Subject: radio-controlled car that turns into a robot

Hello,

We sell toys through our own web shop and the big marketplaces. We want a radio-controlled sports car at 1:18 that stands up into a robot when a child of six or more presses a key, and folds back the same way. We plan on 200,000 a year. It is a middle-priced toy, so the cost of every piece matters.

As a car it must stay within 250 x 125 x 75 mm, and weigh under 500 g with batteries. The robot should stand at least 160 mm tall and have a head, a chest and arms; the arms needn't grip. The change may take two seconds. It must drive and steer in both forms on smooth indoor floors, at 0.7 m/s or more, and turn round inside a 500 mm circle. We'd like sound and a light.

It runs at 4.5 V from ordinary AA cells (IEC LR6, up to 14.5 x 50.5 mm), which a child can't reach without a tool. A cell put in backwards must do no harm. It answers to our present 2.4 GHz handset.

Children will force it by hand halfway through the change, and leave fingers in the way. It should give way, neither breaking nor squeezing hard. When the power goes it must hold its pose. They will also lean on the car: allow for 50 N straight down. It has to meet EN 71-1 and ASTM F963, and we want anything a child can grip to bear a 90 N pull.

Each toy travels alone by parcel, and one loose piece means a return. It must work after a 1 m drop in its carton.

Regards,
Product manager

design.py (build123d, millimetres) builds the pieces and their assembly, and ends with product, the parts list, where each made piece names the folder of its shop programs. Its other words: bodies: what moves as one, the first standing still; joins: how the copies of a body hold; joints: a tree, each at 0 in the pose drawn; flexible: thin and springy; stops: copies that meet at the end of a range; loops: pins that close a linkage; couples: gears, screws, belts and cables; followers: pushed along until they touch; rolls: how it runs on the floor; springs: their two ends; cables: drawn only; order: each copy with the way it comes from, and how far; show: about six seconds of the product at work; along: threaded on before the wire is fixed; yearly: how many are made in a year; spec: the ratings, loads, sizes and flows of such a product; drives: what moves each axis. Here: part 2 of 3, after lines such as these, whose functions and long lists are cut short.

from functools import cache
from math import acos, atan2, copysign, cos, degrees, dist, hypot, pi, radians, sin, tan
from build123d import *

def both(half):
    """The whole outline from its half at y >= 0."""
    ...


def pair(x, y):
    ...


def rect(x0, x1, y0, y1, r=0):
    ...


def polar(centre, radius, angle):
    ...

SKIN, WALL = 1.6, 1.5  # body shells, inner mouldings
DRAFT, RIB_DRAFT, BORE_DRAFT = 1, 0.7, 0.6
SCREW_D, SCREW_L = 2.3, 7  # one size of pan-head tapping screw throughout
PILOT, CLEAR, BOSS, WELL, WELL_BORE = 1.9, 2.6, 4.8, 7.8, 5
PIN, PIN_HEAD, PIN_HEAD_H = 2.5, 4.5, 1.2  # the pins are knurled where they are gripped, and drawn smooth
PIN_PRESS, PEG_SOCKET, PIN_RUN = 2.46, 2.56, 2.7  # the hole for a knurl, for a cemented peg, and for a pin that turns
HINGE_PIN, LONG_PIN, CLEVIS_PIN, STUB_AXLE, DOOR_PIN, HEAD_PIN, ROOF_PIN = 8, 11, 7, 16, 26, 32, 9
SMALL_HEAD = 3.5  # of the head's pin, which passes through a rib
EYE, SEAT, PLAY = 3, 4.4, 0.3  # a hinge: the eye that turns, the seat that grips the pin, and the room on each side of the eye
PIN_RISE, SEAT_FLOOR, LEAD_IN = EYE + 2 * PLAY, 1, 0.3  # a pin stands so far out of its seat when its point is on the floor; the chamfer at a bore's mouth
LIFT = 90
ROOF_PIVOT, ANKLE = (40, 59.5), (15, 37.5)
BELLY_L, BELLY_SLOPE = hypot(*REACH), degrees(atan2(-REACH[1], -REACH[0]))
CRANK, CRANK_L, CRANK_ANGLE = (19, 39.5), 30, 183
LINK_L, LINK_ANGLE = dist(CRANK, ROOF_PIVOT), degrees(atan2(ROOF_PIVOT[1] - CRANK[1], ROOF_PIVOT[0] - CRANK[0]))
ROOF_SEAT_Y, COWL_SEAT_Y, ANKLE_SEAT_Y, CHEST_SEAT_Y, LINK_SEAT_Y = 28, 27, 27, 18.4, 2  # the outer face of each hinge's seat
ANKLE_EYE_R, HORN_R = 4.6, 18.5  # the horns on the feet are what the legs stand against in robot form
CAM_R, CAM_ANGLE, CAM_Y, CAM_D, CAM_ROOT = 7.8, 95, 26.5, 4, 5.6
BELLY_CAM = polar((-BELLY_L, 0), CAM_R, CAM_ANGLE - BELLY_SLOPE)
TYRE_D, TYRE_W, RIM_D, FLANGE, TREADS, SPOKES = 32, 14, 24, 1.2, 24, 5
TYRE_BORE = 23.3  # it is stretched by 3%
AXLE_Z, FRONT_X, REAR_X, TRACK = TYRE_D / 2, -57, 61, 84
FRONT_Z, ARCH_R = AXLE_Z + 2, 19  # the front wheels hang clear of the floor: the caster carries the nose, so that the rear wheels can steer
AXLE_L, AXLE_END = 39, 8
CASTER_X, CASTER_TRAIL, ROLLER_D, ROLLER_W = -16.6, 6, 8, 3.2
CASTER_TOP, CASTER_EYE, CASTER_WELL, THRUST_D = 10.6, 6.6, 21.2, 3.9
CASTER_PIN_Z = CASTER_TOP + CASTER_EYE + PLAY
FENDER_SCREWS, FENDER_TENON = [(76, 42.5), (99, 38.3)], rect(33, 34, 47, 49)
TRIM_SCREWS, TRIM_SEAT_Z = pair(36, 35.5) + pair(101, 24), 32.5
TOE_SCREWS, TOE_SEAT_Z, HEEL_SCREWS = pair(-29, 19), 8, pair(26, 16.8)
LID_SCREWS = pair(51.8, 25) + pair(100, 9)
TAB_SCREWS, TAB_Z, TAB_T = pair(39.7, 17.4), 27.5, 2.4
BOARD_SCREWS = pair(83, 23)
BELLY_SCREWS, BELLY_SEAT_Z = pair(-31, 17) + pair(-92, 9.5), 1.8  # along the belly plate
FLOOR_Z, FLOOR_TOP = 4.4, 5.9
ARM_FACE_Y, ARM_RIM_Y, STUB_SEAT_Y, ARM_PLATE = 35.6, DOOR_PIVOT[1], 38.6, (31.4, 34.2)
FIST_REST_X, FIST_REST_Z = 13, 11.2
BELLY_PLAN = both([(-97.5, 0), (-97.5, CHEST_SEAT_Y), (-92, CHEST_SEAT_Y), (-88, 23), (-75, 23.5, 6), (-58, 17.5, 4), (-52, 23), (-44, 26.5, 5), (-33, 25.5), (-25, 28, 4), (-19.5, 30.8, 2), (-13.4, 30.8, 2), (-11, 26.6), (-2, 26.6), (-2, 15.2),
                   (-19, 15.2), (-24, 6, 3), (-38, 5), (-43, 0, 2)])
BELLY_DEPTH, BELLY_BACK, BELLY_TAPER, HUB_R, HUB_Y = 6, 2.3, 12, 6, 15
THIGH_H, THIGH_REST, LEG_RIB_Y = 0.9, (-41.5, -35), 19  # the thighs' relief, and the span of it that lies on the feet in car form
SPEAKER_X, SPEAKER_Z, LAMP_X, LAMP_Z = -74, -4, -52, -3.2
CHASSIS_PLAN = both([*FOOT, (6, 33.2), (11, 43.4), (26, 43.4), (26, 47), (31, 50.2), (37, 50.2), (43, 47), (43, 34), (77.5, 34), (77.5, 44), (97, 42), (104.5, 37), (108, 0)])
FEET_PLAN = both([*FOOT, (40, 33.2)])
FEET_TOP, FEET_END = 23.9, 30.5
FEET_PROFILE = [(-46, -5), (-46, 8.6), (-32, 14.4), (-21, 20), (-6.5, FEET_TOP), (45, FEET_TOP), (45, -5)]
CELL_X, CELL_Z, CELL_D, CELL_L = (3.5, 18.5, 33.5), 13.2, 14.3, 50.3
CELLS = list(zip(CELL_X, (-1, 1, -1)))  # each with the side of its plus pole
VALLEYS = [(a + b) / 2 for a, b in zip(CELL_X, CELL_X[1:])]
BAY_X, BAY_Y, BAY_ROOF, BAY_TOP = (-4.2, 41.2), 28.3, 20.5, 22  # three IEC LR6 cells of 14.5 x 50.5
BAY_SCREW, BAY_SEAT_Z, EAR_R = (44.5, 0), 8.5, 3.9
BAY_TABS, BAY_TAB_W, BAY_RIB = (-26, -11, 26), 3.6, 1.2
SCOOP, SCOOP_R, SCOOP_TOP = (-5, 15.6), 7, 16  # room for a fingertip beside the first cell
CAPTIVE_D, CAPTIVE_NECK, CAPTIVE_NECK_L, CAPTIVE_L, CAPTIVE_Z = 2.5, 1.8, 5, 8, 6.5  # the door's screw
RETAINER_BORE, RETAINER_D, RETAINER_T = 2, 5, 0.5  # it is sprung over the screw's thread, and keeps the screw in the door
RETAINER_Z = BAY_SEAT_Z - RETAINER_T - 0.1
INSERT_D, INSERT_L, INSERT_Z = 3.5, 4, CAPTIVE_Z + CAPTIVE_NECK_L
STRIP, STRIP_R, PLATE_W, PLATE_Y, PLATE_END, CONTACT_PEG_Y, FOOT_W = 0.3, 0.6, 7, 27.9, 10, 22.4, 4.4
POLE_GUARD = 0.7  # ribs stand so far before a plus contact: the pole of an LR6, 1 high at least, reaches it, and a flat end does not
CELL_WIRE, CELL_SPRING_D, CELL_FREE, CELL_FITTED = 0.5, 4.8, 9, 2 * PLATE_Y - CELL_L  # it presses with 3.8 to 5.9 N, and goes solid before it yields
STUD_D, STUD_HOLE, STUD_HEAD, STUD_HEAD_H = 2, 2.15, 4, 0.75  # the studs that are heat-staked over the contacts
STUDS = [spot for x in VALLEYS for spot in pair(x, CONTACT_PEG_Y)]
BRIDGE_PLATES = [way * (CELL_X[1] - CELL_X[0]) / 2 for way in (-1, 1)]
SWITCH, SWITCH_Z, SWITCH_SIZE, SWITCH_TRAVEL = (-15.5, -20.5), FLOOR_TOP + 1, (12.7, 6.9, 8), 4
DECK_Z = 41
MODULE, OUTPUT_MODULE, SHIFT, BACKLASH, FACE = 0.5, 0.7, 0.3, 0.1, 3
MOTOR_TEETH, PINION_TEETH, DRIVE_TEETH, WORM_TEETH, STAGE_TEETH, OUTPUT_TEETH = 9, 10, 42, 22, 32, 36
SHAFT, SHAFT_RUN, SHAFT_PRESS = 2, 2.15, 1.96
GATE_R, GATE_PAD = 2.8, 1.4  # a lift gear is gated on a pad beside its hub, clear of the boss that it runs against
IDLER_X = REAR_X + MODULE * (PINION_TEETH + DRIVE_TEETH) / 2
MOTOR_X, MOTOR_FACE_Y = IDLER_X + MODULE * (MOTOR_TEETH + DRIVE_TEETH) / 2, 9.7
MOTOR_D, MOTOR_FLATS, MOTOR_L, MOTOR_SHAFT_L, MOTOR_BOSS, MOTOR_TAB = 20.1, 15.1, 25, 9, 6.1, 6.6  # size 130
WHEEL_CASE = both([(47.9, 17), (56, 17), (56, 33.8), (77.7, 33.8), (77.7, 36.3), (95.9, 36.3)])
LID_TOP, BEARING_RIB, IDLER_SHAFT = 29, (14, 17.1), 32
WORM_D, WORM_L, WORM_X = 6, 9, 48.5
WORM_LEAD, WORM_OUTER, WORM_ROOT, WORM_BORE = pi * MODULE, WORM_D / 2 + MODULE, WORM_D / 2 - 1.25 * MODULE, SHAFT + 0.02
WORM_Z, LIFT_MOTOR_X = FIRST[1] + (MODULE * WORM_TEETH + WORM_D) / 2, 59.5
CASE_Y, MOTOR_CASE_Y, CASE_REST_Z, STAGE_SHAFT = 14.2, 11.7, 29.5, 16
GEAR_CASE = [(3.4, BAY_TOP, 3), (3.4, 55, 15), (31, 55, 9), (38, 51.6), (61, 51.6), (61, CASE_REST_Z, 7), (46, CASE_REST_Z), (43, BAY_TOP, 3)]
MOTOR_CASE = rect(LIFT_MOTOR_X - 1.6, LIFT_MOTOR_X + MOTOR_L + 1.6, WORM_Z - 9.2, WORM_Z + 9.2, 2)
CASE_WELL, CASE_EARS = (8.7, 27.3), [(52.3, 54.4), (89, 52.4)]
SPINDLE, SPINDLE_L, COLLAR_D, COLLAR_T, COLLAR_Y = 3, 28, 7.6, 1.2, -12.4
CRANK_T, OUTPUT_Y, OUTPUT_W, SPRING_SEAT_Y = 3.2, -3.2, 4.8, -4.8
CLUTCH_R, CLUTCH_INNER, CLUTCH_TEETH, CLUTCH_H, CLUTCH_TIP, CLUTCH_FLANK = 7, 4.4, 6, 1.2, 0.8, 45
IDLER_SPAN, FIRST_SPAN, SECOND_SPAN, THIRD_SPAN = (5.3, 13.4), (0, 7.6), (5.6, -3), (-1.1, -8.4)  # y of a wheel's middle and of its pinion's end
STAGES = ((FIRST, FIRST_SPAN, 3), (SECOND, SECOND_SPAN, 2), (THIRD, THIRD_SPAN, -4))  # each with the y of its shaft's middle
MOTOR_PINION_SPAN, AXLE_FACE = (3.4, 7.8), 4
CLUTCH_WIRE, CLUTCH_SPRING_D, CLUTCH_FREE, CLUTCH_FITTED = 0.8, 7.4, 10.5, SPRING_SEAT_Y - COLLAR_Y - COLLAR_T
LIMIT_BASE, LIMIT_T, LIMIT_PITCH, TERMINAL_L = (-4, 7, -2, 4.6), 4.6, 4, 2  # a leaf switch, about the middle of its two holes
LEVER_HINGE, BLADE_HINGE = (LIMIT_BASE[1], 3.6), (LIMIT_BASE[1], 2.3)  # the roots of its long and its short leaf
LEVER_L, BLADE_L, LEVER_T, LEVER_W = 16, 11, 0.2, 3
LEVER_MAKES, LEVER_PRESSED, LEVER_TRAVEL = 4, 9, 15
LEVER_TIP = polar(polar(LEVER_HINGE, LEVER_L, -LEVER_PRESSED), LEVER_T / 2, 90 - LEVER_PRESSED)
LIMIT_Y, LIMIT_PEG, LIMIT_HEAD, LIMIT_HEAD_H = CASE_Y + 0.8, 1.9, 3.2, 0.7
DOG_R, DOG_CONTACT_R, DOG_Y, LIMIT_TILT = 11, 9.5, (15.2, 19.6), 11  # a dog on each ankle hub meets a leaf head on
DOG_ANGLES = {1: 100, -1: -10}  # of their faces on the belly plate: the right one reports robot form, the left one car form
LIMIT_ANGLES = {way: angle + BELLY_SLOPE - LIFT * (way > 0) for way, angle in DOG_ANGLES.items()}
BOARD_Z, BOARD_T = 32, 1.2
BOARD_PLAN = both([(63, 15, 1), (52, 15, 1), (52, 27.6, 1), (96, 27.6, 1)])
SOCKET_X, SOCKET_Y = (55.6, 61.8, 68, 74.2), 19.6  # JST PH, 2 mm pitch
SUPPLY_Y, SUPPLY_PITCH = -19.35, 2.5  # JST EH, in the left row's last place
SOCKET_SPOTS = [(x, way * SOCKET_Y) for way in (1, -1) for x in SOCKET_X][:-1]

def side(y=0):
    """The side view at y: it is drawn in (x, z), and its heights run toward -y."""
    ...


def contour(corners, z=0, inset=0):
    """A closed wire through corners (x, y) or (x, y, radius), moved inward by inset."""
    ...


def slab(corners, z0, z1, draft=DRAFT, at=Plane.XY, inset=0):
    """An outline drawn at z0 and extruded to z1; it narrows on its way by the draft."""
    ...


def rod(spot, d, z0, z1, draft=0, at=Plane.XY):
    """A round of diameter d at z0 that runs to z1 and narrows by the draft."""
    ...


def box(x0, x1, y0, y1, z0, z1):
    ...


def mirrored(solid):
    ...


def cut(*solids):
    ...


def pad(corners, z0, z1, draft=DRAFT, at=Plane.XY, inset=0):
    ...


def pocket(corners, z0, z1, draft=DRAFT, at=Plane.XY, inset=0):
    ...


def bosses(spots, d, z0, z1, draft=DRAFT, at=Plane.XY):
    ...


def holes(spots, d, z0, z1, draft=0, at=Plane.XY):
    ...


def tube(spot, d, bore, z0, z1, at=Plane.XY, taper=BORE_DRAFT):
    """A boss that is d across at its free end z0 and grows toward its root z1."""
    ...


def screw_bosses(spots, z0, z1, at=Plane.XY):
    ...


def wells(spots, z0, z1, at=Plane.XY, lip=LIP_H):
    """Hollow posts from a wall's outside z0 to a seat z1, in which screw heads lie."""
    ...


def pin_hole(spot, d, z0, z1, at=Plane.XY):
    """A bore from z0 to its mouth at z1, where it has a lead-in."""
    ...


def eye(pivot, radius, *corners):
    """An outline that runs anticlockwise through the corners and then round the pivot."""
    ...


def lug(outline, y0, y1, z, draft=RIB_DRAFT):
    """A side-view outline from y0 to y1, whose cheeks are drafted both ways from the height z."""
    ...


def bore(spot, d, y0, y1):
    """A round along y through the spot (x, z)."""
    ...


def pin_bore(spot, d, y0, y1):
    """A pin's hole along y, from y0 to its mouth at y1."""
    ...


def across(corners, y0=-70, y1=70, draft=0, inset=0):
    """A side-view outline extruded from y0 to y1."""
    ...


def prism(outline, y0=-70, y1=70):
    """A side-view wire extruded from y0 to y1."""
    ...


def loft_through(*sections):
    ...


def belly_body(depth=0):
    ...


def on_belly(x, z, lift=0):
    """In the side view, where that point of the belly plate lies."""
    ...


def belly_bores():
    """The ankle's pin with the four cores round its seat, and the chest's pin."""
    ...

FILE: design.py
def make_belly_plate():
    front, floor = -BELLY_DEPTH, WALL - BELLY_DEPTH
    cam = BELLY_CAM
    with BuildPart() as belly:
        add(belly_body())
        for plate, height in (([(-9, 18), (-9, 24), (-21, 25), (-19, 17.5)], 0.8), ([(-22.5, 15), (-24, 25.5), (-29, 22), (-27.5, 10.5)], 1),  # shins, knees
                              ([(-30, 8.5), (-32, 22), (-43, 23.5), (-46, 15), (-40, 8.5)], THIGH_H), ([(-50, 9), (-49, 20.5), (-52, 20.5), (-57, 14.5), (-56, 9)], 1),  # thighs, hips
                              ([(-62, 14.5), (-75, 21), (-87, 20.5), (-91, 9), (-86, 10), (-77, 15)], 1.1)):  # ribs
            add(mirrored(slab(plate, front + 0.3, front - height, 25)))
        pad(both([(-45, 0), (-50, 6.5), (-57, 6.5), (-60, 0)]), front + 0.3, front - 1.2, 25)  # buckle
        cut(belly_body(WALL))
        add(mirrored(lug(Wire.make_circle(HUB_R), HUB_Y, ANKLE_SEAT_Y, 0)))
        add(mirrored(across([(-HUB_R - 0.2, floor - 0.1), (-3, floor - 0.1), (-3, 0), (-HUB_R - 0.1, 0)], 16.4, 25.4)))
        add(mirrored(slab(rect(-29.4, -HUB_R, LEG_RIB_Y - 0.5, LEG_RIB_Y + 0.5), 0, floor - 0.1, -DRAFT)))  # a rib in each leg
        for way, angle in DOG_ANGLES.items():
            root, tip = polar((0, 0), HUB_R - 1, angle), polar((0, 0), DOG_R, angle)
            back = [polar(tip, 1.4, angle + 90), (-HUB_R - 0.1, 0), (1 - HUB_R, 0)] if way > 0 else [polar(tip, 1.4, angle - 90), (3.4, -4.2)]
            add(lug(contour([root, tip, *back]), *sorted(way * y for y in DOG_Y), 0))
        shoulder = [(cam[0] + dx, cam[1] + dz) for dx, dz in ((3.3, 0.6), (1.9, 3), (-1.9, 3), (-3.1, 0.8))]
        add(mirrored(lug(eye((-BELLY_L, 0), 3.4, (-96, floor - 0.2), (-92.9, floor - 0.2), (-93, 0), *shoulder), CHEST_SEAT_Y - SEAT, CHEST_SEAT_Y, 0)))
        add(mirrored(rod((-BELLY_L, 0), 4.6, SEAT - CHEST_SEAT_Y - 0.2, SEAT + SEAT_FLOOR - CHEST_SEAT_Y, 10, side())))  # the floors of the chest's seats
        add(mirrored(rod(cam, CAM_ROOT, 0.3 - CHEST_SEAT_Y, 3 - CAM_Y, 8, side())))  # the cams that open the doors
        add(mirrored(bore(cam, CAM_D, CHEST_SEAT_Y, CAM_Y) + Solid.make_sphere(CAM_D / 2, side(CAM_Y).shift_origin((cam[0], CAM_Y, cam[1])))))
        add(rod((SPEAKER_X, 0), 30.8, floor - 0.5, -1.4, DRAFT) - rod((SPEAKER_X, 0), 28.2, SPEAKER_Z, 0, -DRAFT) - rod((SPEAKER_X, 0), 24.4, floor - 1, 0))
        cut(*(slab(rect(x - 1, x + 1, -w, w, 0.8), floor + 0.1, front - 0.1, 0) for x, w in ((-82, 7), (-78, 9.5), (-74, 10.5), (-70, 9.5), (-66, 7))))  # sound slots
        add(rod((LAMP_X, 0), 5.4, floor - 0.5, LAMP_Z, DRAFT))
        holes([(LAMP_X, 0)], 3.1, LAMP_Z, front - 2)
        screw_bosses(BELLY_SCREWS, BELLY_SEAT_Z, floor - 0.01)
        cut(*(hole for way in belly_bores() for hole in mirrored(way)))
    return belly.part


def belly_cover_body(depth=0):
    return slab(BELLY_PLAN, -depth, BELLY_BACK - depth, 0, inset=depth * 1.1) & box(-96 + depth, -7.4 - depth, -40, 40, -5, 5)


def make_belly_cover():
    with BuildPart() as cover:
        add(belly_cover_body() - belly_cover_body(WALL))
        cut(*mirrored(box(-100, -92.6, CHEST_SEAT_Y - SEAT - 0.3, 30, -1, 3)))
        bosses(BELLY_SCREWS, 7.4, BELLY_BACK - 0.2, BELLY_SEAT_Z + WALL, 10)
        holes(BELLY_SCREWS, BOSS + 0.3, BELLY_SEAT_Z, 0, -DRAFT)
        holes(BELLY_SCREWS, CLEAR, 0, 4)
        holes([(SPEAKER_X, 0)], SPEAKER_CUP + 1, 0, SPEAKER_Z + SPEAKER_H + 0.15)
        holes(pair(-12, 22.4), 3.4, 0, 3)  # the leads come out here
    return cover.part


# ---------------------------------------------------------------- chassis
def wheel_case_walls(z0):
    """The walls and bearing ribs of one half of the wheel gearbox, from its floor or roof z0 to the split at axle height."""
    inner, outer = BEARING_RIB
    walls = slab(WHEEL_CASE, AXLE_Z, z0, copysign(RIB_DRAFT, z0 - AXLE_Z)) - slab(WHEEL_CASE, AXLE_Z, z0, RIB_DRAFT, inset=WALL - 0.15)
    ribs = [rect(55.5, IDLER_X + 3.2, inner, outer), rect(REAR_X - 3.5, REAR_X + 3.5, 30.4, 33), rect(MOTOR_X - 4.8, 95, MOTOR_FACE_Y - WALL, MOTOR_FACE_Y - 0.16)]
    return [walls, *(half for rib in ribs for half in mirrored(slab(rib, AXLE_Z, z0, -RIB_DRAFT)))]


def wheel_case_seats():
    half = [bore((REAR_X, AXLE_Z), PIN_RUN - 0.05, 13, 35), bore((MOTOR_X, AXLE_Z), MOTOR_BOSS + 0.1, 7, 38),
            *(slab(rect(MOTOR_X - 1.5, MOTOR_X + 1.5, 34, 38), AXLE_Z, AXLE_Z + way * 8) for way in (1, -1))]
    return [bore((IDLER_X, AXLE_Z), SHAFT + 0.04, -IDLER_SHAFT / 2 - 0.1, IDLER_SHAFT / 2 + 0.1), *(seat for one in half for seat in mirrored(one))]


def bay_body(depth=0):
    """The battery bay's outside, or with a depth of one wall its room."""
    return slab(rect(BAY_X[0] - WALL, BAY_X[1] + WALL, -BAY_Y - WALL, BAY_Y + WALL), BAY_TOP - depth, FLOOR_Z - depth, -RIB_DRAFT, inset=depth)


def plate_slots():
    """At each plus pole, the slot that takes its contact from above."""
    return [slab(rect(x - PLATE_W / 2 - 0.2, x + PLATE_W / 2 + 0.2, *sorted((way * (PLATE_Y - 1.2), way * (PLATE_Y + STRIP + 0.05)))), PLATE_END - 0.1, BAY_TOP + 1, -BORE_DRAFT) for x, way in CELLS]


def spring_windows():
    """At each minus pole, room in the bay's roof for the contact with its free spring."""
    return [box(x - PLATE_W / 2 - 0.3, x + PLATE_W / 2 + 0.3, *sorted((-way * (PLATE_Y - CELL_FREE - 0.2), -way * (PLATE_Y + STRIP + 0.05))), BAY_ROOF - 0.5, BAY_TOP + 1) for x, way in CELLS]


def lead_notch():
    """The plus lead is soldered to the back of its contact, and drops into this notch with it."""
    return slab(rect(CELL_X[0] - 1.3, CELL_X[0] + 1.3, -BAY_Y - 2 * WALL, 1 - BAY_Y), BAY_TOP + 1, 16.5, 2)


def scoop(grow=0):
    (x, y), r = SCOOP, SCOOP_R + grow
    return [(BAY_X[0] + 1, y + r), (x - r, y + r, r - 0.5), (x - r, y - r, r - 0.5), (BAY_X[0] + 1, y - r)]


def bay_ear(grow=0):
    x, r = BAY_SCREW[0], EAR_R + grow
    return [(BAY_X[1] - 1, -r), (x + r, -r, r - 0.5), (x + r, r, r - 0.5), (BAY_X[1] - 1, r)]


def tab_slots():
    return [slab(rect(BAY_X[0] - WALL - 0.4, BAY_X[0] + 1, y - BAY_TAB_W / 2 - 0.3, y + BAY_TAB_W / 2 + 0.3), FLOOR_Z, BAY_SEAT_Z + 1) for y in BAY_TABS]


def chassis_blank(stud_h):
    (sx, sy), (length, width, height) = SWITCH, SWITCH_SIZE
    with BuildPart() as chassis:
        pad(CHASSIS_PLAN, FLOOR_Z, FLOOR_TOP, 0)
        add(bay_body())
        pad(scoop(WALL), FLOOR_Z, SCOOP_TOP + WALL)
        pad(bay_ear(WALL + 0.2), FLOOR_Z, BAY_SEAT_Z + WALL)
        bosses([BAY_SCREW], INSERT_D + 2 * WALL, INSERT_Z + INSERT_L + 1, BAY_SEAT_Z + 1, -RIB_DRAFT)
        pad(rect(BAY_X[1], WHEEL_CASE[0][0] + 0.5, -2.6, 2.6), BAY_SEAT_Z + 1, AXLE_Z)
        add(wheel_case_walls(FLOOR_TOP - 0.1))
        pad(rect(52, 83, -15, 15), FLOOR_Z, FLOOR_Z - WALL, 20)  # the well for the gears
        pocket(rect(53.5, 81.5, -13.6, 13.6), FLOOR_TOP + 0.01, FLOOR_Z, 20)
        screw_bosses(LID_SCREWS, AXLE_Z, FLOOR_TOP)
        screw_bosses(TAB_SCREWS, TAB_Z, BAY_TOP)
        wells(TRIM_SCREWS, FLOOR_Z, TRIM_SEAT_Z)
        wells(TOE_SCREWS, FLOOR_Z, TOE_SEAT_Z)
        add(mirrored(slab(rect(26.1, 28, 33.4, 45.6), FLOOR_TOP, 28, RIB_DRAFT)))  # door jambs
        rest = [(34.6, FLOOR_TOP), (43.2, FLOOR_TOP), (43.1, FIST_REST_Z - 1.2), (ARM_RIM_Y, FIST_REST_Z), (34.8, FIST_REST_Z + 1.2)]
        add([rib & slab(rect(FIST_REST_X - 0.8, FIST_REST_X + 0.8, -50, 50), FLOOR_TOP, 20) for rib in mirrored(slab(rest, 0, 20, 0, Plane.YZ))])  # the fists lie on these, and hold the doors level
        bosses([(CASTER_X, 0)], CASTER_WELL + 2 * WALL, FLOOR_Z, CASTER_TOP + WALL)
        bosses([(CASTER_X, 0)], 6.2, CASTER_TOP + 1, CASTER_TOP + CASTER_EYE)
        holes([(CASTER_X, 0)], CASTER_WELL, FLOOR_Z, CASTER_TOP, DRAFT)
        cut(pin_hole((CASTER_X, 0), PIN_RUN, CASTER_TOP, CASTER_TOP + CASTER_EYE))
        cradle = rect(sx - length / 2, sx + length / 2, sy - width / 2, sy + width / 2)
        add(slab(cradle, FLOOR_TOP, SWITCH_Z + 2.6, 0, inset=-0.1 - WALL) - slab(cradle, SWITCH_Z, SWITCH_Z + 2.6, 0, inset=-0.1))
        pocket(rect(sx - SWITCH_TRAVEL - 0.5, sx + SWITCH_TRAVEL + 0.5, sy - 2, sy + 2), FLOOR_Z, SWITCH_Z, 0)
        bosses(STUDS, STUD_D, BAY_TOP, BAY_TOP + stud_h, 0)
        cut(bay_body(WALL), *spring_windows(), *tab_slots(), *wheel_case_seats())
        pocket(scoop(), FLOOR_Z, SCOOP_TOP)
        pocket(bay_ear(0.2), FLOOR_Z, BAY_SEAT_Z)
        holes([BAY_SCREW], INSERT_D + 0.3, BAY_SEAT_Z, INSERT_Z, DRAFT)
        holes([BAY_SCREW], INSERT_D, INSERT_Z, INSERT_Z + INSERT_L)
        holes([BAY_SCREW], CAPTIVE_D + 0.2, INSERT_Z, INSERT_Z + INSERT_L + 1)
        for x, way in CELLS:
            ends = [sorted((way * y, way * (BAY_Y + 0.8))) for y in (BAY_Y + 0.2, PLATE_Y - POLE_GUARD, PLATE_Y - POLE_GUARD - 0.1)]
            add(loft_through(*(contour(rect(x - half, x + half, *end), z) for end, half, z in zip(ends, (4.9, 5, 5.2), (BAY_SEAT_Z + 0.1, PLATE_END + 1.5, BAY_ROOF + 0.1)))))  # the pole's guard, with a ramp
            for y, a, b in ((way * 11, 3, 0.5), (way * 11, 0.5, 3), (-way * 11, 0.5, 3)):  # the poles' signs
                pocket(rect(x - a, x + a, y - b, y + b), BAY_ROOF, BAY_ROOF + 0.3, 10)
        cut(*plate_slots(), lead_notch())
        holes(HEEL_SCREWS, CLEAR, BAY_ROOF, BAY_TOP)
        cut(*mirrored(slab(FENDER_TENON, FLOOR_Z, FLOOR_TOP, 0, inset=-0.05)))
    return chassis.part


def make_chassis():
    with BuildPart() as chassis:
        add(chassis_blank(STRIP))
        bosses(STUDS, STUD_HEAD, BAY_TOP + STRIP, BAY_TOP + STRIP + STUD_HEAD_H, 0)
    return chassis.part


def make_battery_door():
    """A ribbed tray, with three tabs in front, a tongue over the finger's scoop and a cup for the screw behind."""
    front, back = BAY_X
    tray = rect(front, back, -BAY_Y, BAY_Y, 0.6)
    with BuildPart() as door:
        for outline in (tray, scoop(-0.2), bay_ear()):
            pad(outline, FLOOR_Z, BAY_SEAT_Z)
        pocket(tray, BAY_SEAT_Z, FLOOR_TOP, inset=BAY_RIB)
        cut(slab(scoop(-0.2), BAY_SEAT_Z, FLOOR_TOP, inset=BAY_RIB) - slab(rect(front, back, -BAY_Y, BAY_Y), FLOOR_Z, BAY_SEAT_Z))
        add([slab(rect(x - 0.8, x + 0.8, 0.5 - BAY_Y, BAY_Y - 0.5), FLOOR_TOP, BAY_SEAT_Z + 0.5, 3) for x in VALLEYS])
        tab = [(front + 0.6, FLOOR_TOP + 0.1), (front + 0.6, BAY_SEAT_Z), (front - 2.2, BAY_SEAT_Z), (front - 3.2, FLOOR_TOP + 1.2), (front - 3.2, FLOOR_TOP + 0.1)]
        add([across(tab, y - BAY_TAB_W / 2, y + BAY_TAB_W / 2) for y in BAY_TABS])
        holes([BAY_SCREW], 2 * (EAR_R - BAY_RIB), FLOOR_Z, CAPTIVE_Z, DRAFT)
        holes([BAY_SCREW], CAPTIVE_D + 0.2, CAPTIVE_Z, BAY_SEAT_Z)
        holes([BAY_SCREW], RETAINER_D + 0.2, RETAINER_Z, BAY_SEAT_Z, -DRAFT)
    return door.part


def feet_body(depth=0):
    return slab(FEET_PLAN, FLOOR_TOP - depth, 30, 1.2, inset=depth) & across(FEET_PROFILE, inset=depth)


def make_feet():
    """The tail's top cover, with the robot's feet and ankles."""
    x, z = ANKLE
    (sx, sy), height = SWITCH, SWITCH_SIZE[2]
    with BuildPart() as feet:
        add(feet_body())
        for cap in ([(-39.5, 12), (-39.5, 22.5), (-33.5, 27.5), (-29, 27.5), (-29, 9.5)], [(-26.5, 9.5), (-26.5, 27.5), (-22.5, 27.8), (-22.5, 9.5)]):  # toe caps and straps
            add([block & across(FEET_PROFILE, inset=-0.7) for block in mirrored(slab(cap, 7, 30, 0))])
        cut(feet_body(WALL), box(FEET_END, 50, -40, 40, 0, 30), slab(rect(25.4, 50, -40, 40), 0, FEET_TOP - WALL), box(3, 50, -CASE_Y - 0.3, CASE_Y + 0.3, 0, 30))
        horn = [(x, FEET_TOP - 0.5), (FEET_END - 1, FEET_TOP - 0.5), (FEET_END - 1, z + 1), (*on_belly(-HORN_R, BELLY_BACK + 4.4, LIFT), 2), on_belly(-HORN_R, BELLY_BACK, LIFT), on_belly(0, BELLY_BACK, LIFT)]
        for outline in (eye(ANKLE, ANKLE_EYE_R, (x - 10, FEET_TOP - 0.5), (x + 10, FEET_TOP - 0.5)), contour(horn)):
            add(mirrored(lug(outline, ANKLE_SEAT_Y + PLAY, ANKLE_SEAT_Y + PIN_RISE, FEET_TOP)))
        rest = [on_belly(end, -BELLY_DEPTH - THIGH_H) for end in THIGH_REST]
        add([rib - feet_body(0.7) for rib in mirrored(lug(contour([*rest, (rest[1][0] + 1, 15), (rest[0][0] - 1, 15)]), 16, 17.4, 15))])  # the thighs lie on these
        add(mirrored(slab(rect(FEET_END - SKIN, FEET_END, 24.8, 32.6), FEET_TOP - 0.5, DECK_Z - 2, RIB_DRAFT)))  # screens behind the ankles
        inside = [tube(spot, BOSS, PILOT, TOE_SEAT_Z, 25) for spot in TOE_SCREWS]
        inside += [slab(rect(sx + end - 0.6, sx + end + 0.6, sy - 3.2, sy + 3.2), SWITCH_Z + height, 25, -RIB_DRAFT) for end in (-2.35, 2.35)]  # they hold the switch down
        add([feature & feet_body(0.7) for feature in inside])
        bosses(HEEL_SCREWS, BOSS + 0.2, FEET_TOP - 0.5, BAY_TOP + 7.2, RIB_DRAFT)
        bosses(HEEL_SCREWS, BOSS, FEET_TOP - 0.5, BAY_TOP, 0)
        holes(HEEL_SCREWS, PILOT, BAY_TOP, BAY_TOP + 6.2, BORE_DRAFT)
        holes(STUDS, STUD_HEAD + 0.5, BAY_TOP, FEET_TOP)
        cut(*mirrored(pin_bore(ANKLE, PIN_RUN, ANKLE_SEAT_Y, ANKLE_SEAT_Y + PIN_RISE - 0.15)))
    return feet.part


def make_wheel_case_lid():
    with BuildPart() as lid:
        add(wheel_case_walls(LID_TOP))
        pad(WHEEL_CASE, LID_TOP - WALL, LID_TOP, 0, inset=0.5)
        add([box(*sorted((x - copysign(3, REAR_X - x), x + copysign(4.8, REAR_X - x))), y - 3, y + 3, AXLE_Z, AXLE_Z + WALL) for x, y in LID_SCREWS])  # ears
        holes(LID_SCREWS, CLEAR, AXLE_Z, AXLE_Z + WALL)
        screw_bosses(BOARD_SCREWS, BOARD_Z, LID_TOP)
        bosses(BOARD_SCREWS, BOSS - 0.6, LID_TOP - 1, BOARD_Z + BOARD_T - SCREW_L)
        holes(BOARD_SCREWS, PILOT, BOARD_Z, BOARD_Z + BOARD_T - SCREW_L, BORE_DRAFT)
        pad(rect(52.4, 53.9, -10, 10), LID_TOP, CASE_REST_Z)  # the lift case's heel rests here
        add([slab(rect(x - 0.6, x + 0.6, y - 2, y + 2), LID_TOP, BOARD_Z) for x, y in pair(58.7, 24.6) + [(94, 0)]])  # rests for the board
        cut(*wheel_case_seats())
    return lid.part


def contact_span(cells, stud):
    """Along x, the ends of a contact's foot."""
    return min(cells[0] - PLATE_W / 2, stud - FOOT_W / 2), cells[-1] + PLATE_W / 2


def contact(cells, stud):
    """A foot that is staked on the bay's roof, with a plate against the bay's wall for each of the cells at these x."""
    edge, top, back = CONTACT_PEG_Y - FOOT_W / 2, BAY_TOP + STRIP, PLATE_Y + STRIP
    section = [(edge, top), (back, top, STRIP_R + STRIP), (back, PLATE_END), (PLATE_Y, PLATE_END), (PLATE_Y, BAY_TOP, STRIP_R), (edge, BAY_TOP)]
    with BuildPart() as strip:
        for x in cells:
            pad(section, x - PLATE_W / 2, x + PLATE_W / 2, 0, Plane.YZ)
        add(box(*contact_span(cells, stud), edge, edge + FOOT_W, BAY_TOP, top))
        holes([(stud, CONTACT_PEG_Y)], STUD_HOLE, BAY_TOP, top)
    return strip.part


def make_end_contact():
    return contact([0], BRIDGE_PLATES[0])


def make_bridge_contact():
    return contact(BRIDGE_PLATES, 0)


def coil(outer, wire, length):
    """A coil spring as fitted, drawn as a plain sleeve"""
    with BuildPart() as spring:
        bosses([(0, 0)], outer, 0, length, 0)
        holes([(0, 0)], outer - 2 * wire, 0, length)
    return spring.part


def make_cell_spring():
    return coil(CELL_SPRING_D, CELL_WIRE, CELL_FITTED)

def make_caster_fork():
    half, axle, floor = ROLLER_W / 2 + 0.4, (CASTER_TRAIL, ROLLER_D / 2), CASTER_PIN_Z - LONG_PIN
    with BuildPart() as fork:
        pad(rect(-3, CASTER_TRAIL + 2.6, -HINGE_PIN / 2, HINGE_PIN / 2, 1), ROLLER_D + 0.4, ROLLER_D + 2, 0)
        add(mirrored(lug(eye(axle, 2.4, (CASTER_TRAIL + 2.55, ROLLER_D + 1), (-2, ROLLER_D + 1)), half, HINGE_PIN / 2, ROLLER_D + 1)))
        bosses([(0, 0)], THRUST_D, CASTER_TOP, ROLLER_D + 1.9, -45)
        bosses([(0, 0)], 4, floor - SEAT_FLOOR, ROLLER_D + 1, -8)
        cut(pin_hole((0, 0), PIN_PRESS, floor, CASTER_TOP), *mirrored(pin_bore(axle, PIN_PRESS, 0, HINGE_PIN / 2)))
    return fork.part


def make_caster_roller():
    with BuildPart() as roller:
        with BuildSketch(Plane.XZ):
            add(Face(contour([(PIN_RUN / 2, -ROLLER_W / 2), (ROLLER_D / 2, -ROLLER_W / 2, 1.2), (ROLLER_D / 2, ROLLER_W / 2, 1.2), (PIN_RUN / 2, ROLLER_W / 2)])))
        revolve(axis=Axis.Z)
        cut(*(pin_hole((0, 0), PIN_RUN, 0, way * ROLLER_W / 2) for way in (1, -1)))
    return roller.part


# ---------------------------------------------------------------- wheels: about z, their outer side toward +z
def hub(bore_d, blind):
    half, end = TYRE_W / 2, (34.1 if blind else STUB_SEAT_Y + PLAY) - TRACK / 2
    with BuildPart() as wheel:
        bosses([(0, 0)], RIM_D, half - FLANGE, FLANGE - half, 0)
        for way in (1, -1):  # the tyre is stretched over one flange and lies between both
            bosses([(0, 0)], RIM_D + 1.6, way * (half - FLANGE), way * (half - 0.1), 10)
        holes([(0, 0)], RIM_D - 2.8, -half, half - 3.2, DRAFT)
        holes([(0, 0)], RIM_D - 2.4, half, half - 1.2, 25)
        bosses([(0, 0)], 6, half - 3, end, RIB_DRAFT)
        for k in range(SPOKES):
            for window in ([(4, 0), (9.8, -3.6), (10.3, 0), (9.8, 3.6)], [polar((0, 0), 6.2, 36), polar((0, 0), 10.3, 31), polar((0, 0), 10.3, 41)]):
                cut(slab(window, half - 3.4, half, 0).rotate(Axis.Z, k * 360 / SPOKES))
        if blind:
            bosses([(0, 0)], PIN_HEAD + 0.6, half - 1.4, half - 0.2, 10)
        cut(pin_hole((0, 0), bore_d, AXLE_END + AXLE_L - TRACK / 2, end) if blind else pin_hole((0, 0), bore_d, end, half - 1.2))
    return wheel.part


def make_front_hub():
    return hub(PIN_RUN, False)


def make_rear_hub():
    return hub(PIN_PRESS, True)


def make_tyre():
    half, inner, outer = TYRE_W / 2, RIM_D / 2, TYRE_D / 2
    with BuildPart() as tyre:
        with BuildSketch(Plane.XZ):
            add(Face(contour(both([(TYRE_BORE / 2, half - FLANGE), (inner + 0.9, half - FLANGE), (inner + 0.9, half), (outer - 0.25, half, 2), (outer, 0)]))))
        revolve(axis=Axis.Z)
        for way in (1, -1):  # tread blocks, staggered from side to side
            notch = slab(rect(outer - 0.9, outer + 1, -0.65, 0.65), way * half, way * 1.2)
            cut(*(notch.rotate(Axis.Z, (k + way / 4) * 360 / TREADS) for k in range(TREADS)))
    return tyre.part


# ---------------------------------------------------------------- gears: about z, a tooth on +x; z is the car's y
def toothed(teeth, module, z0, z1):
    """Involute teeth of 20 degrees. Pinions are shifted out and their wheels in; the worm wheel has no shift."""
    shift = SHIFT if teeth <= PINION_TEETH else -SHIFT * (teeth != WORM_TEETH)
    pitch = module * teeth / 2
    base, root, tip = pitch * cos(radians(20)), pitch + module * (shift - 1.25), pitch + module * (shift + 0.9)
    involute = lambda r: tan(acos(min(base / r, 1))) - acos(min(base / r, 1))
    half = lambda r: degrees((module * (pi / 2 + 2 * shift * tan(radians(20))) - BACKLASH / 2) / (2 * pitch) + involute(pitch) - involute(r))
    start = max(base, root)
    radii = (start, (start + tip) / 2, tip)
    edges = []
    for k in range(teeth):
        middle = k * 360 / teeth
        rise, fall = ([polar((0, 0), r, middle + way * half(r)) for r in radii] for way in (-1, 1))
        foot, toe = polar((0, 0), root, middle + half(start)), polar((0, 0), root, middle + 360 / teeth - half(start))
        edges += [Edge.make_three_point_arc(*rise), Edge.make_line(rise[2], fall[2]), Edge.make_three_point_arc(*fall[::-1]), Edge.make_line(foot, toe)]
        if base > root:
            edges += [Edge.make_line(fall[0], foot), Edge.make_line(toe, polar((0, 0), start, middle + 360 / teeth - half(start)))]
    return Solid.extrude(Face(Wire(edges)).moved(Location((0, 0, z0))), (0, 0, z1 - z0))


def compound_gear(teeth, wheel_z, pinion_z, pinion_module=MODULE, hub_z=None):
    """A wheel, thinned to a web on its free side, with a pinion on the other. wheel_z: the wheel's middle; pinion_z: the pinion's end."""
    away = copysign(1, wheel_z - pinion_z)
    with BuildPart() as gear:
        add([toothed(teeth, MODULE, wheel_z - FACE / 2, wheel_z + FACE / 2), toothed(PINION_TEETH, pinion_module, *sorted((wheel_z, pinion_z)))])
        free = wheel_z + away * FACE / 2
        cut(rod((0, 0), MODULE * teeth - 4.2, free, free - away * 1.3, 3) - rod((0, 0), 4.4, free, wheel_z, -3))
        if hub_z is not None:
            bosses([(0, 0)], 4.4, free, hub_z, RIB_DRAFT)
        else:
            pad(rect(0, GATE_R + GATE_PAD / 2, -GATE_PAD / 2, GATE_PAD / 2), free, wheel_z, -3)
        holes([(0, 0)], SHAFT_RUN, -20, 20)
    return gear.part


def make_motor_pinion():
    with BuildPart() as pinion:
        add(toothed(MOTOR_TEETH, MODULE, *MOTOR_PINION_SPAN))
        holes([(0, 0)], SHAFT_PRESS, 0, 10)
    return pinion.part


def make_idler_gear():
    return compound_gear(DRIVE_TEETH, *IDLER_SPAN, hub_z=0.15)


def make_axle_gear():
    with BuildPart() as gear:
        add(toothed(DRIVE_TEETH, MODULE, AXLE_END, AXLE_END + AXLE_FACE))
        holes([(0, 0)], MODULE * DRIVE_TEETH - 4.2, AXLE_END + AXLE_FACE, AXLE_END + 1.8, 3)
        bosses([(0, 0)], 5.8, AXLE_END + 1, BEARING_RIB[0] - 0.3, RIB_DRAFT)
        cut(pin_hole((0, 0), PIN_PRESS, 0, BEARING_RIB[0] - 0.3))
    return gear.part


def make_worm_gear():
    return compound_gear(WORM_TEETH, *FIRST_SPAN)


def make_second_gear():
    return compound_gear(STAGE_TEETH, *SECOND_SPAN)


def make_third_gear():
    return compound_gear(STAGE_TEETH, *THIRD_SPAN, OUTPUT_MODULE)


def clutch_teeth(z, inner, outer, play=0):
    """Face teeth between two radii, which stand on z and point to -z."""
    tip = CLUTCH_TIP / 2 + play
    root = tip + CLUTCH_H * tan(radians(CLUTCH_FLANK))
    tooth = slab([(-root, z + 0.01), (-tip, z - CLUTCH_H - play), (tip, z - CLUTCH_H - play), (root, z + 0.01)], inner, outer, 0, Plane.YZ)
    return [tooth.rotate(Axis.Z, k * 360 / CLUTCH_TEETH) for k in range(CLUTCH_TEETH)]


def make_output_gear():
    back = OUTPUT_Y - OUTPUT_W
    with BuildPart() as gear:
        add(toothed(OUTPUT_TEETH, OUTPUT_MODULE, back, OUTPUT_Y))
        holes([(0, 0)], 20, back, SPRING_SEAT_Y, 3)
        bosses([(0, 0)], CLUTCH_SPRING_D - 2 * CLUTCH_WIRE - 0.3, SPRING_SEAT_Y, back - 0.6, RIB_DRAFT)
        bosses([(0, 0)], 2 * CLUTCH_R, OUTPUT_Y, -CRANK_T / 2 - 0.1, 0)
        cut(*clutch_teeth(-CRANK_T / 2, CLUTCH_INNER - 0.7, CLUTCH_R + 0.2, 0.03))  # with room at both ends, so that the teeth turn out freely
        holes([(0, 0)], SPINDLE + 0.15, -20, 20)
    return gear.part


def make_crank():
    """Its arm lies along +x."""
    half = CRANK_T / 2
    with BuildPart() as crank:
        add(Solid.extrude(Face(eye((CRANK_L, 0), 3, (0, 4.6), (0, -4.6))).moved(Location((0, 0, -half))), (0, 0, CRANK_T)))
        bosses([(0, 0)], 2 * CLUTCH_R, -half, half, 0)
        add(clutch_teeth(-half, CLUTCH_INNER, CLUTCH_R - 0.3))
        bosses([(0, 0)], 6.6, half, CASE_Y - WALL - 0.2, RIB_DRAFT)
        bosses([(CRANK_L, 0)], 5.8, LINK_SEAT_Y - SEAT - SEAT_FLOOR, LINK_SEAT_Y, 0)
        cut(pin_hole((0, 0), SPINDLE - 0.05, 20, -half), pin_hole((CRANK_L, 0), PIN_PRESS, LINK_SEAT_Y - SEAT, LINK_SEAT_Y))
    return crank.part


def make_link():
    with BuildPart() as link:
        with BuildSketch():
            SlotCenterToCenter(LINK_L, 6)
        extrude(amount=EYE)
        cut(*(pin_hole((way * LINK_L / 2, 0), PIN_RUN, 0, EYE) for way in (1, -1)))
        pocket(rect(3.2 - LINK_L / 2, LINK_L / 2 - 3.2, -1.6, 1.6, 1.2), EYE, EYE / 2, 3)
    return link.part


def worm_gap(r):
    """Half the width of the worm's groove at that radius."""
    return (WORM_LEAD / 2 + BACKLASH) / 2 + (r - WORM_D / 2) * tan(radians(20))


def make_worm():
    """Single start, right hand, module 0.5."""
    lead, outer = WORM_LEAD, WORM_OUTER
    section = Face(Plane.XZ * contour(both([(r, worm_gap(r)) for r in (WORM_ROOT, outer + 0.1)])))
    groove = Solid.sweep(section, Wire([Edge.make_helix(lead, lead, WORM_D / 2)]), is_frenet=True)
    with BuildPart() as worm:
        add(rod((0, 0), 2 * outer, 0, WORM_L).rotate(Axis.Z, 45))
        for k in range(-1, int(WORM_L / lead) + 2):
            cut(groove.moved(Location((0, 0, k * lead))))
        holes([(0, 0)], WORM_BORE, 0, WORM_L)
    return worm.part


def make_clutch_spring():
    return coil(CLUTCH_SPRING_D, CLUTCH_WIRE, CLUTCH_FITTED)


# ---------------------------------------------------------------- lift gearbox: split at y = 0
def lift_case_body(way, depth=0):
    return across(GEAR_CASE, -way * depth, way * (CASE_Y - depth), RIB_DRAFT, depth * 0.97) + across(MOTOR_CASE, -way * depth, way * (MOTOR_CASE_Y - depth), RIB_DRAFT, depth * 0.93)


def limit_angle(way):
    return LIMIT_ANGLES[way] - way * LIMIT_TILT


def limit_spot(way, along=0, up=0):
    """In the side view, the point of that side's limit switch that lies so far from the middle of its holes."""
    tip, angle = polar(ANKLE, DOG_CONTACT_R, LIMIT_ANGLES[way]), limit_angle(way)
    return polar(polar(tip, LEVER_TIP[0] - along, angle), up - LEVER_TIP[1], angle + way * 90)


def limit_pegs(way):
    return [limit_spot(way, end * LIMIT_PITCH / 2) for end in (-1, 1)]


def lift_case_blank(way, proud):
    """One half, on the side way, with pegs that stand so proud of the limit switch."""
    wall = way * (CASE_Y - WALL)
    over_y = dict(at=side())
    with BuildPart() as case:
        add(lift_case_body(way) - lift_case_body(way, WALL))
        add(across(rect(LIFT_MOTOR_X - WALL, LIFT_MOTOR_X - 0.15, WORM_Z - 4.6, WORM_Z + 8.4), 0, way * CASE_Y, -RIB_DRAFT) & lift_case_body(way, 0.7))  # the motor's front wall
        for spot, (wheel, pinion), middle in STAGES:  # a boss up to each gear, with its shaft's seat
            face = way * (max(way * pinion, way * wheel + FACE / 2) + 0.2)
            bosses([spot], 3.9, -face, -wall, -DRAFT, **over_y)
            holes([spot], SHAFT + 0.03, -face, -middle - way * (STAGE_SHAFT / 2 + 0.1), **over_y)
            holes([spot], 1.6, -face, -wall, DRAFT, **over_y)
        bosses([CRANK], 6.4, -wall, -way * (CASE_Y + 0.6), 0, **over_y)
        holes([CRANK], SPINDLE + 0.12, 0, -way * (CASE_Y + 1), **over_y)
        cut(across([CRANK, polar(CRANK, 6.6, CRANK_ANGLE - LIFT - 60), polar(CRANK, 18, CRANK_ANGLE - LIFT - 21), polar(CRANK, 25, CRANK_ANGLE - LIFT / 2), polar(CRANK, 18, CRANK_ANGLE + 15), polar(CRANK, 6.6, CRANK_ANGLE + 60)], -2, 2))  # the crank's slot, 10 degrees longer than its swing
        x, y = TAB_SCREWS[0]
        add(across(rect(x - 3.4, x + 3.4, TAB_Z - 0.04, TAB_Z + TAB_T + 0.04), way * (CASE_Y - 0.5), way * (y + 2.6), RIB_DRAFT))  # a forked tab, screwed to the chassis
        cut(across(rect(x - CLEAR / 2, x + CLEAR / 2, TAB_Z - 1, TAB_Z + TAB_T + 1), way * (y - CLEAR / 2), way * 25, -DRAFT))
        pad([limit_spot(way, *corner[:2]) for corner in rect(-3.6, 3.6, -1.6, 2.6)], -way * (CASE_Y - 0.5), -way * LIMIT_Y, **over_y)  # the limit switch's pad and pegs
        add([bore(spot, LIMIT_PEG, way * LIMIT_Y, way * (LIMIT_Y + LIMIT_T + proud)) for spot in limit_pegs(way)])
        ears = (eye(CASE_EARS[0], 2.7, (CASE_EARS[0][0] - 2.7, 51), (CASE_EARS[0][0] + 2.7, 51)), eye(CASE_EARS[1], 2.7, (85.5, CASE_EARS[1][1] + 2), (85.5, CASE_EARS[1][1] - 2.7)))
        add([prism(ear, 0, way * WALL) for ear in ears])
        cut(rod((0, WORM_Z), MOTOR_BOSS + 0.1, LIFT_MOTOR_X - 2, LIFT_MOTOR_X + MOTOR_L + 3, at=Plane.YZ), across(rect(LIFT_MOTOR_X + MOTOR_L - 1, 90, WORM_Z - 1.5, WORM_Z + 1.5), 0, way * 8, DRAFT))
        if way > 0:
            add(across(rect(4.4, CASE_WELL[0], BAY_TOP + 1, CASE_WELL[1] + 3, 1), 0, wall, -DRAFT) + across(rect(6, CASE_WELL[0] + 3, BAY_TOP + 1, CASE_WELL[1]), 0, wall, -DRAFT))
            wells([CASE_WELL], -CASE_Y, 0, lip=0, **over_y)
            holes(CASE_EARS, CLEAR, 0, -2, **over_y)
        else:
            add(tube(CASE_WELL, BOSS - 0.3, PILOT, 0, -wall, **over_y))
            bosses(CASE_EARS, BOSS, 1, 5.6, **over_y)
            holes(CASE_EARS, PILOT - 0.1, 0, 5.6, -BORE_DRAFT, **over_y)
    return case.part


def lift_case(way):
    face = LIMIT_Y + LIMIT_T
    with BuildPart() as case:
        add(lift_case_blank(way, 0))
        add([bore(spot, LIMIT_HEAD, way * face, way * (face + LIMIT_HEAD_H)) for spot in limit_pegs(way)])  # heat-staked heads
    return case.part


def make_left_lift_case():
    return lift_case(-1)


def make_right_lift_case():
    return lift_case(1)


def make_board():
    with BuildPart() as board:
        pad(BOARD_PLAN, 0, BOARD_T, 0)
        holes(BOARD_SCREWS, 2.7, 0, BOARD_T)
        holes([(x, y + way) for x, y in SOCKET_SPOTS for way in (-1, 1)], 0.75, 0, BOARD_T)
        holes([(SOCKET_X[-1], SUPPLY_Y + way * SUPPLY_PITCH / 2) for way in (-1, 1)], 1, 0, BOARD_T)
    return board.part


# ---------------------------------------------------------------- headed pins: the head's face on z = 0, the shank toward -z
def turned(profile):
    with BuildPart() as piece:
        with BuildSketch(Plane.XZ):
            add(Face(contour(profile)))
        revolve(axis=Axis.Z)
    return piece.part


def pin_profile(length, head=PIN_HEAD):
    return [(0, -length), (PIN / 2 - 0.3, -length), (PIN / 2, 0.4 - length), (PIN / 2, 0), (head / 2, 0), (head / 2, PIN_HEAD_H, 0.6), (0, PIN_HEAD_H)]


def shaft_profile(d, length, *collar):
    return [(0, 0), (d / 2 - 0.3, 0), (d / 2, 0.4), *collar, (d / 2, length - 0.4), (d / 2 - 0.3, length), (0, length)]


AXLE_PROFILE = shaft_profile(PIN, AXLE_L)
COLLAR_Z = COLLAR_Y + SPINDLE_L / 2
SPINDLE_PROFILE = shaft_profile(SPINDLE, SPINDLE_L, (SPINDLE / 2, COLLAR_Z), (COLLAR_D / 2, COLLAR_Z, 0.3), (COLLAR_D / 2, COLLAR_Z + COLLAR_T, 0.3), (SPINDLE / 2, COLLAR_Z + COLLAR_T))


def make_hinge_pin():
    return turned(pin_profile(HINGE_PIN))


def make_long_pin():
    return turned(pin_profile(LONG_PIN))


def make_clevis_pin():
    return turned(pin_profile(CLEVIS_PIN))


def make_stub_axle():
    return turned(pin_profile(STUB_AXLE))


def make_door_pin():
    return turned(pin_profile(DOOR_PIN))


def make_roof_pin():
    return turned(shaft_profile(PIN, ROOF_PIN))


def make_head_pin():
    return turned(pin_profile(HEAD_PIN, SMALL_HEAD))


def make_rear_axle():
    return turned(AXLE_PROFILE)


def make_crank_spindle():
    return turned(SPINDLE_PROFILE)


# ---------------------------------------------------------------- bought parts
def dowel(d, length):
    return turned([(0, 0), (d / 2 - 0.2, 0), (d / 2, 0.2), (d / 2, length - 0.2), (d / 2 - 0.2, length), (0, length)])


def make_screw():
    r = SCREW_D / 2
    with BuildPart() as screw:
        add(turned([(0, -SCREW_L), (0.25, -SCREW_L), (r, 1.84 - SCREW_L), (r, 0), (2.2, 0), (2.2, 1.1), (1.45, 1.91), (0, 1.91)]))
        cut(box(-1.1, 1.1, -0.3, 0.3, 0.9, 2), box(-0.3, 0.3, -1.1, 1.1, 0.9, 2))
    return screw.part


def make_captive_screw():
    r, neck = CAPTIVE_D / 2, CAPTIVE_NECK / 2
    with BuildPart() as screw:
        add(turned([(0, -CAPTIVE_L), (r - 0.3, -CAPTIVE_L), (r, 0.3 - CAPTIVE_L), (r, -CAPTIVE_NECK_L), (neck, -CAPTIVE_NECK_L), (neck, 0), (2.5, 0), (2.5, 1), (1.45, 2.1), (0, 2.1)]))
        cut(box(-1.2, 1.2, -0.3, 0.3, 0.9, 2.2), box(-0.3, 0.3, -1.2, 1.2, 0.9, 2.2))
    return screw.part


def make_retainer():
    return turned(rect(RETAINER_BORE / 2, RETAINER_D / 2, 0, RETAINER_T))


def make_insert():
    return turned(rect(CAPTIVE_D / 2, INSERT_D / 2, -INSERT_L, 0))


def make_motor():
    with BuildPart() as motor:
        for d, top, bottom in ((MOTOR_D, 0, 5 - MOTOR_L), (MOTOR_D - 1, 5 - MOTOR_L, -MOTOR_L)):  # can and end cap
            add(rod((0, 0), d, top, bottom) & box(-d, d, (MOTOR_D - MOTOR_FLATS - d) / 2, (d + MOTOR_FLATS - MOTOR_D) / 2, bottom, top))
        fillet(motor.faces().sort_by(Axis.Z)[-1].edges(), 0.9)
        bosses([(0, 0)], MOTOR_BOSS, -MOTOR_L - 1.5, 1.6, 0)
        holes([(0, 0)], SHAFT + 0.04, -2.6, 2)
        add([box(x - 0.2, x + 0.2, -1, 1, -MOTOR_L - 3, -MOTOR_L) for x in (-MOTOR_TAB, MOTOR_TAB)])
    return motor.part


def make_motor_shaft():
    return turned([(0, -2.5), (SHAFT / 2, -2.5), (SHAFT / 2, MOTOR_SHAFT_L - 0.2), (SHAFT / 2 - 0.2, MOTOR_SHAFT_L), (0, MOTOR_SHAFT_L)])


def make_cell():
    r = CELL_D / 2
    return turned([(0, 0), (r - 0.4, 0), (r, 0.5), (r, 48.6), (r - 0.4, 49.1), (2.55, 49.1), (2.55, CELL_L), (0, CELL_L)])


def make_power_switch():
    length, width, height = SWITCH_SIZE
    with BuildPart() as body:
        add([box(-length / 2, length / 2, -width / 2, width / 2, 0.8, height), box(0.2 - length / 2, length / 2 - 0.2, 0.2 - width / 2, width / 2 - 0.2, 0, 1)])
        cut(box(-SWITCH_TRAVEL - 0.1, SWITCH_TRAVEL + 0.1, -1.6, 1.6, height - 1, height))
        add([box(x - 0.6, x + 0.6, -0.2, 0.2, -3.2, 0) for x in (-4.7, 0, 4.7)])
    return body.part


def make_power_switch_lever():
    with BuildPart() as lever:
        add(box(-SWITCH_TRAVEL, 0, -1.5, 1.5, SWITCH_SIZE[2] - 0.95, SWITCH_SIZE[2] + 4))
    return lever.part


LIMIT_MIDDLE, RIVET_X = LIMIT_T / 2, BLADE_L - 1


def make_limit_switch():
    with BuildPart() as base:
        add(box(*LIMIT_BASE, 0, LIMIT_T))
        chamfer(base.edges().filter_by(Axis.Z), 0.4)
        holes([(-LIMIT_PITCH / 2, 0), (LIMIT_PITCH / 2, 0)], 2, 0, LIMIT_T)
    return base.part


def leaf(root, length, width=LEVER_W):
    x, y = root
    return box(*sorted((x, x + length)), y - LEVER_T / 2, y + LEVER_T / 2, LIMIT_MIDDLE - width / 2, LIMIT_MIDDLE + width / 2)


def make_limit_lever():
    with BuildPart() as lever:
        add(leaf(LEVER_HINGE, LEVER_L))
    return lever.part


def make_limit_blade():
    x, y = BLADE_HINGE
    with BuildPart() as blade:
        add(leaf(BLADE_HINGE, BLADE_L))
        add(rod((x + RIVET_X, LIMIT_MIDDLE), 1.4, -y, LEVER_T / 2 + RIVET_X * tan(radians(LEVER_MAKES)) - LEVER_HINGE[1], 45, side()))  # the contact
    return blade.part


def make_limit_terminals():
    with BuildPart() as tabs:
        add([leaf((LIMIT_BASE[0], y), -TERMINAL_L, 1.6) for _, y in (LEVER_HINGE, BLADE_HINGE)])
    return tabs.part


SPEAKER_D = 28  # outside diameter
SPEAKER_H = 5  # depth over all
SPEAKER_RIM = 2  # width of the gasket on the rim
SPEAKER_RIM_H = 0.6  # gasket thickness
SPEAKER_TRAY = 2.6  # basket depth, gasket's face to floor
SPEAKER_FLOOR = 22  # diameter of the basket's floor
SPEAKER_CUP = 13.5  # magnet cup diameter
SPEAKER_VENT = 2.2  # vents in the floor


def make_speaker_basket():
    a, b, g = SPEAKER_D / 2 - SPEAKER_RIM - 0.8, SPEAKER_FLOOR / 2, -SPEAKER_RIM_H
    with BuildPart() as basket:
        with BuildSketch(Plane.XZ):  # 0.5 mm sheet, pressed to a tray with a flat rim
            with BuildLine():
                Polyline((0, -SPEAKER_TRAY), (b, -SPEAKER_TRAY), (a, g), (SPEAKER_D / 2, g), (SPEAKER_D / 2, g - 0.5), (a + 0.5, g - 0.5), (b + 0.4, -SPEAKER_TRAY - 0.5), (0, -SPEAKER_TRAY - 0.5), close=True)
            make_face()
        revolve(axis=Axis.Z)
        with PolarLocations((SPEAKER_CUP + SPEAKER_FLOOR) / 4, 6):
            Cylinder(SPEAKER_VENT / 2, 100, mode=Mode.SUBTRACT)
        with Locations((0, 0, -SPEAKER_H)):
            Cylinder(SPEAKER_CUP / 2, SPEAKER_H - SPEAKER_TRAY, align=(Align.CENTER, Align.CENTER, Align.MIN))  # the magnet in its cup
        fillet(basket.edges().group_by(Axis.Z)[0], 0.5)
    return basket.part


def make_speaker_cone():
    a, g, c = SPEAKER_D / 2 - SPEAKER_RIM, -SPEAKER_RIM_H, SPEAKER_CUP * 0.36
    roll, low = 0.07 * SPEAKER_D, -SPEAKER_TRAY + 0.6
    with BuildPart() as cone:
        with BuildSketch(Plane.XZ):  # rim, roll, cone and dome: one curve drawn twice, 0.25 mm apart
            with BuildLine():
                for up in (0, 0.25):
                    Line((a - 0.02, g + up), (a - 0.8, g + up))
                    ThreePointArc((a - 0.8, g + up), (a - 0.8 - roll / 2, g + up + 0.1 * roll), (a - 0.8 - roll, g + up))
                    Line((a - 0.8 - roll, g + up), (c, low + up))
                    ThreePointArc((c, low + up), (c / 2, low + up + 0.19 * c), (0, low + up + 0.25 * c))
                Line((a - 0.02, g), (a - 0.02, g + 0.25))
                Line((0, low + 0.25 * c), (0, low + 0.25 * c + 0.25))
            make_face()
        revolve(axis=Axis.Z)
    return cone.part


def make_speaker_gasket():
    with BuildPart() as gasket:
        Cylinder(SPEAKER_D / 2, SPEAKER_RIM_H, align=(Align.CENTER, Align.CENTER, Align.MAX))
        Cylinder(SPEAKER_D / 2 - SPEAKER_RIM, SPEAKER_RIM_H, align=(Align.CENTER, Align.CENTER, Align.MAX), mode=Mode.SUBTRACT)
    return gasket.part


def make_speaker_terminals():
    wide = (SPEAKER_FLOOR - SPEAKER_CUP) / 2 - 0.6
    with BuildPart() as terminals:
        with Locations((0, -(SPEAKER_FLOOR + SPEAKER_CUP) / 4, -SPEAKER_TRAY - 0.5)):
            Box(SPEAKER_CUP * 0.38, wide, 0.6, align=(Align.CENTER, Align.CENTER, Align.MAX))
        with Locations((-SPEAKER_CUP * 0.1, -(SPEAKER_FLOOR + SPEAKER_CUP) / 4, -SPEAKER_TRAY - 1.1), (SPEAKER_CUP * 0.1, -(SPEAKER_FLOOR + SPEAKER_CUP) / 4, -SPEAKER_TRAY - 1.1)):
            Cylinder(min(wide, SPEAKER_CUP * 0.2) * 0.4, 0.2, align=(Align.CENTER, Align.CENTER, Align.MAX))  # solder
    return terminals.part


def make_lamp():
    with BuildPart() as lamp:
        add(turned([(0, 0), (1.9, 0), (1.9, 1), (1.5, 1), (1.5, 5.16, 1.4), (0, 5.16)]))
        add([box(x - 0.25, x + 0.25, -0.25, 0.25, -2.8, 0) for x in (-1.25, 1.25)])
    return lamp.part


def make_socket():
    with BuildPart() as socket:
        add(box(-2.25, 2.25, -2.95, 2.95, 0, 6))
        cut(box(-1.7, 1.7, -2.4, 2.4, 1.2, 6), box(-2.3, 0, -0.5, 0.5, 2.5, 6))  # with its key slot
        add([rod((0, y), 0.6, -3.4, 0) for y in (-1, 1)])
    return socket.part


def make_plug():
    with BuildPart() as plug:
        add([box(-1.72, 1.72, -2.42, 2.42, 1.2, 6.2), box(-2.2, 0, -0.45, 0.45, 2.6, 6.2), box(-2.25, 2.25, -2.9, 2.9, 6.2, 8)])
    return plug.part


def make_supply_socket():
    with BuildPart() as socket:
        add(box(-2.2, 1.6, -3.75, 3.75, 0, 6))
        cut(box(-1.7, 1.1, -3.25, 3.25, 1.2, 6), box(-2.3, 0, -2, 2, 2.5, 6))  # with its key slot
        add([rod((0, way * SUPPLY_PITCH / 2), 0.7, -3.2, 0) for way in (-1, 1)])
    return socket.part


def make_supply_plug():
    with BuildPart() as plug:
        add([box(-1.72, 1.12, -3.27, 3.27, 1.2, 6.2), box(-2.15, 0, -1.95, 1.95, 2.6, 6.2), box(-2.2, 1.6, -3.75, 3.75, 6.2, 8)])
    return plug.part


# ---------------------------------------------------------------- places
SIDES = (1, -1)  # right, then left
UP, DOWN, AHEAD, RIGHT, LEFT = [0, 0, 1], [0, 0, -1], [-1, 0, 0], [0, 1, 0], [0, -1, 0]


def on_y(spot, y=0, way=1, angle=0):
    """At the spot (x, z), with the piece's z toward way * y and its x at that angle in the side view."""
    return Plane((spot[0], y, spot[1]), (cos(radians(angle)), 0, sin(radians(angle))), (0, way, 0)).location


def upright(spot, z, angle=0):
    return Location((*spot, z), (0, 0, angle))


def inverted(spot, z):
    return Location((*spot, z), (180, 0, 0))


def meshed(angle, teeth, toward, mate):
    """The angle of a gear with mate teeth that lies toward that direction from one that stands at angle."""
    return toward + 180 + 180 / mate - (angle - toward) * teeth / mate


def xyz(place, *point):
    return [round(v, 3) for v in (place * Location(point)).position]


def axis_at(spot, y=0):
    return [round(spot[0], 3), y, round(spot[1], 3)]


HERE = Location()
BELLY = Location(axis_at(ANKLE), (0, -BELLY_SLOPE, 0))
BELLY_UP = xyz(Rotation(0, -BELLY_SLOPE, 0), 0, 0, 1)
REAR_AXLE, IDLER, MOTOR = ((x, AXLE_Z) for x in (REAR_X, IDLER_X, MOTOR_X))
FRONT_AXLE = (FRONT_X, FRONT_Z)
ROLLER = (CASTER_X + CASTER_TRAIL, ROLLER_D / 2)
IDLER_TURN = meshed(0, DRIVE_TEETH, 0, PINION_TEETH)
PINION_TURN = meshed(IDLER_TURN, DRIVE_TEETH, 0, MOTOR_TEETH)
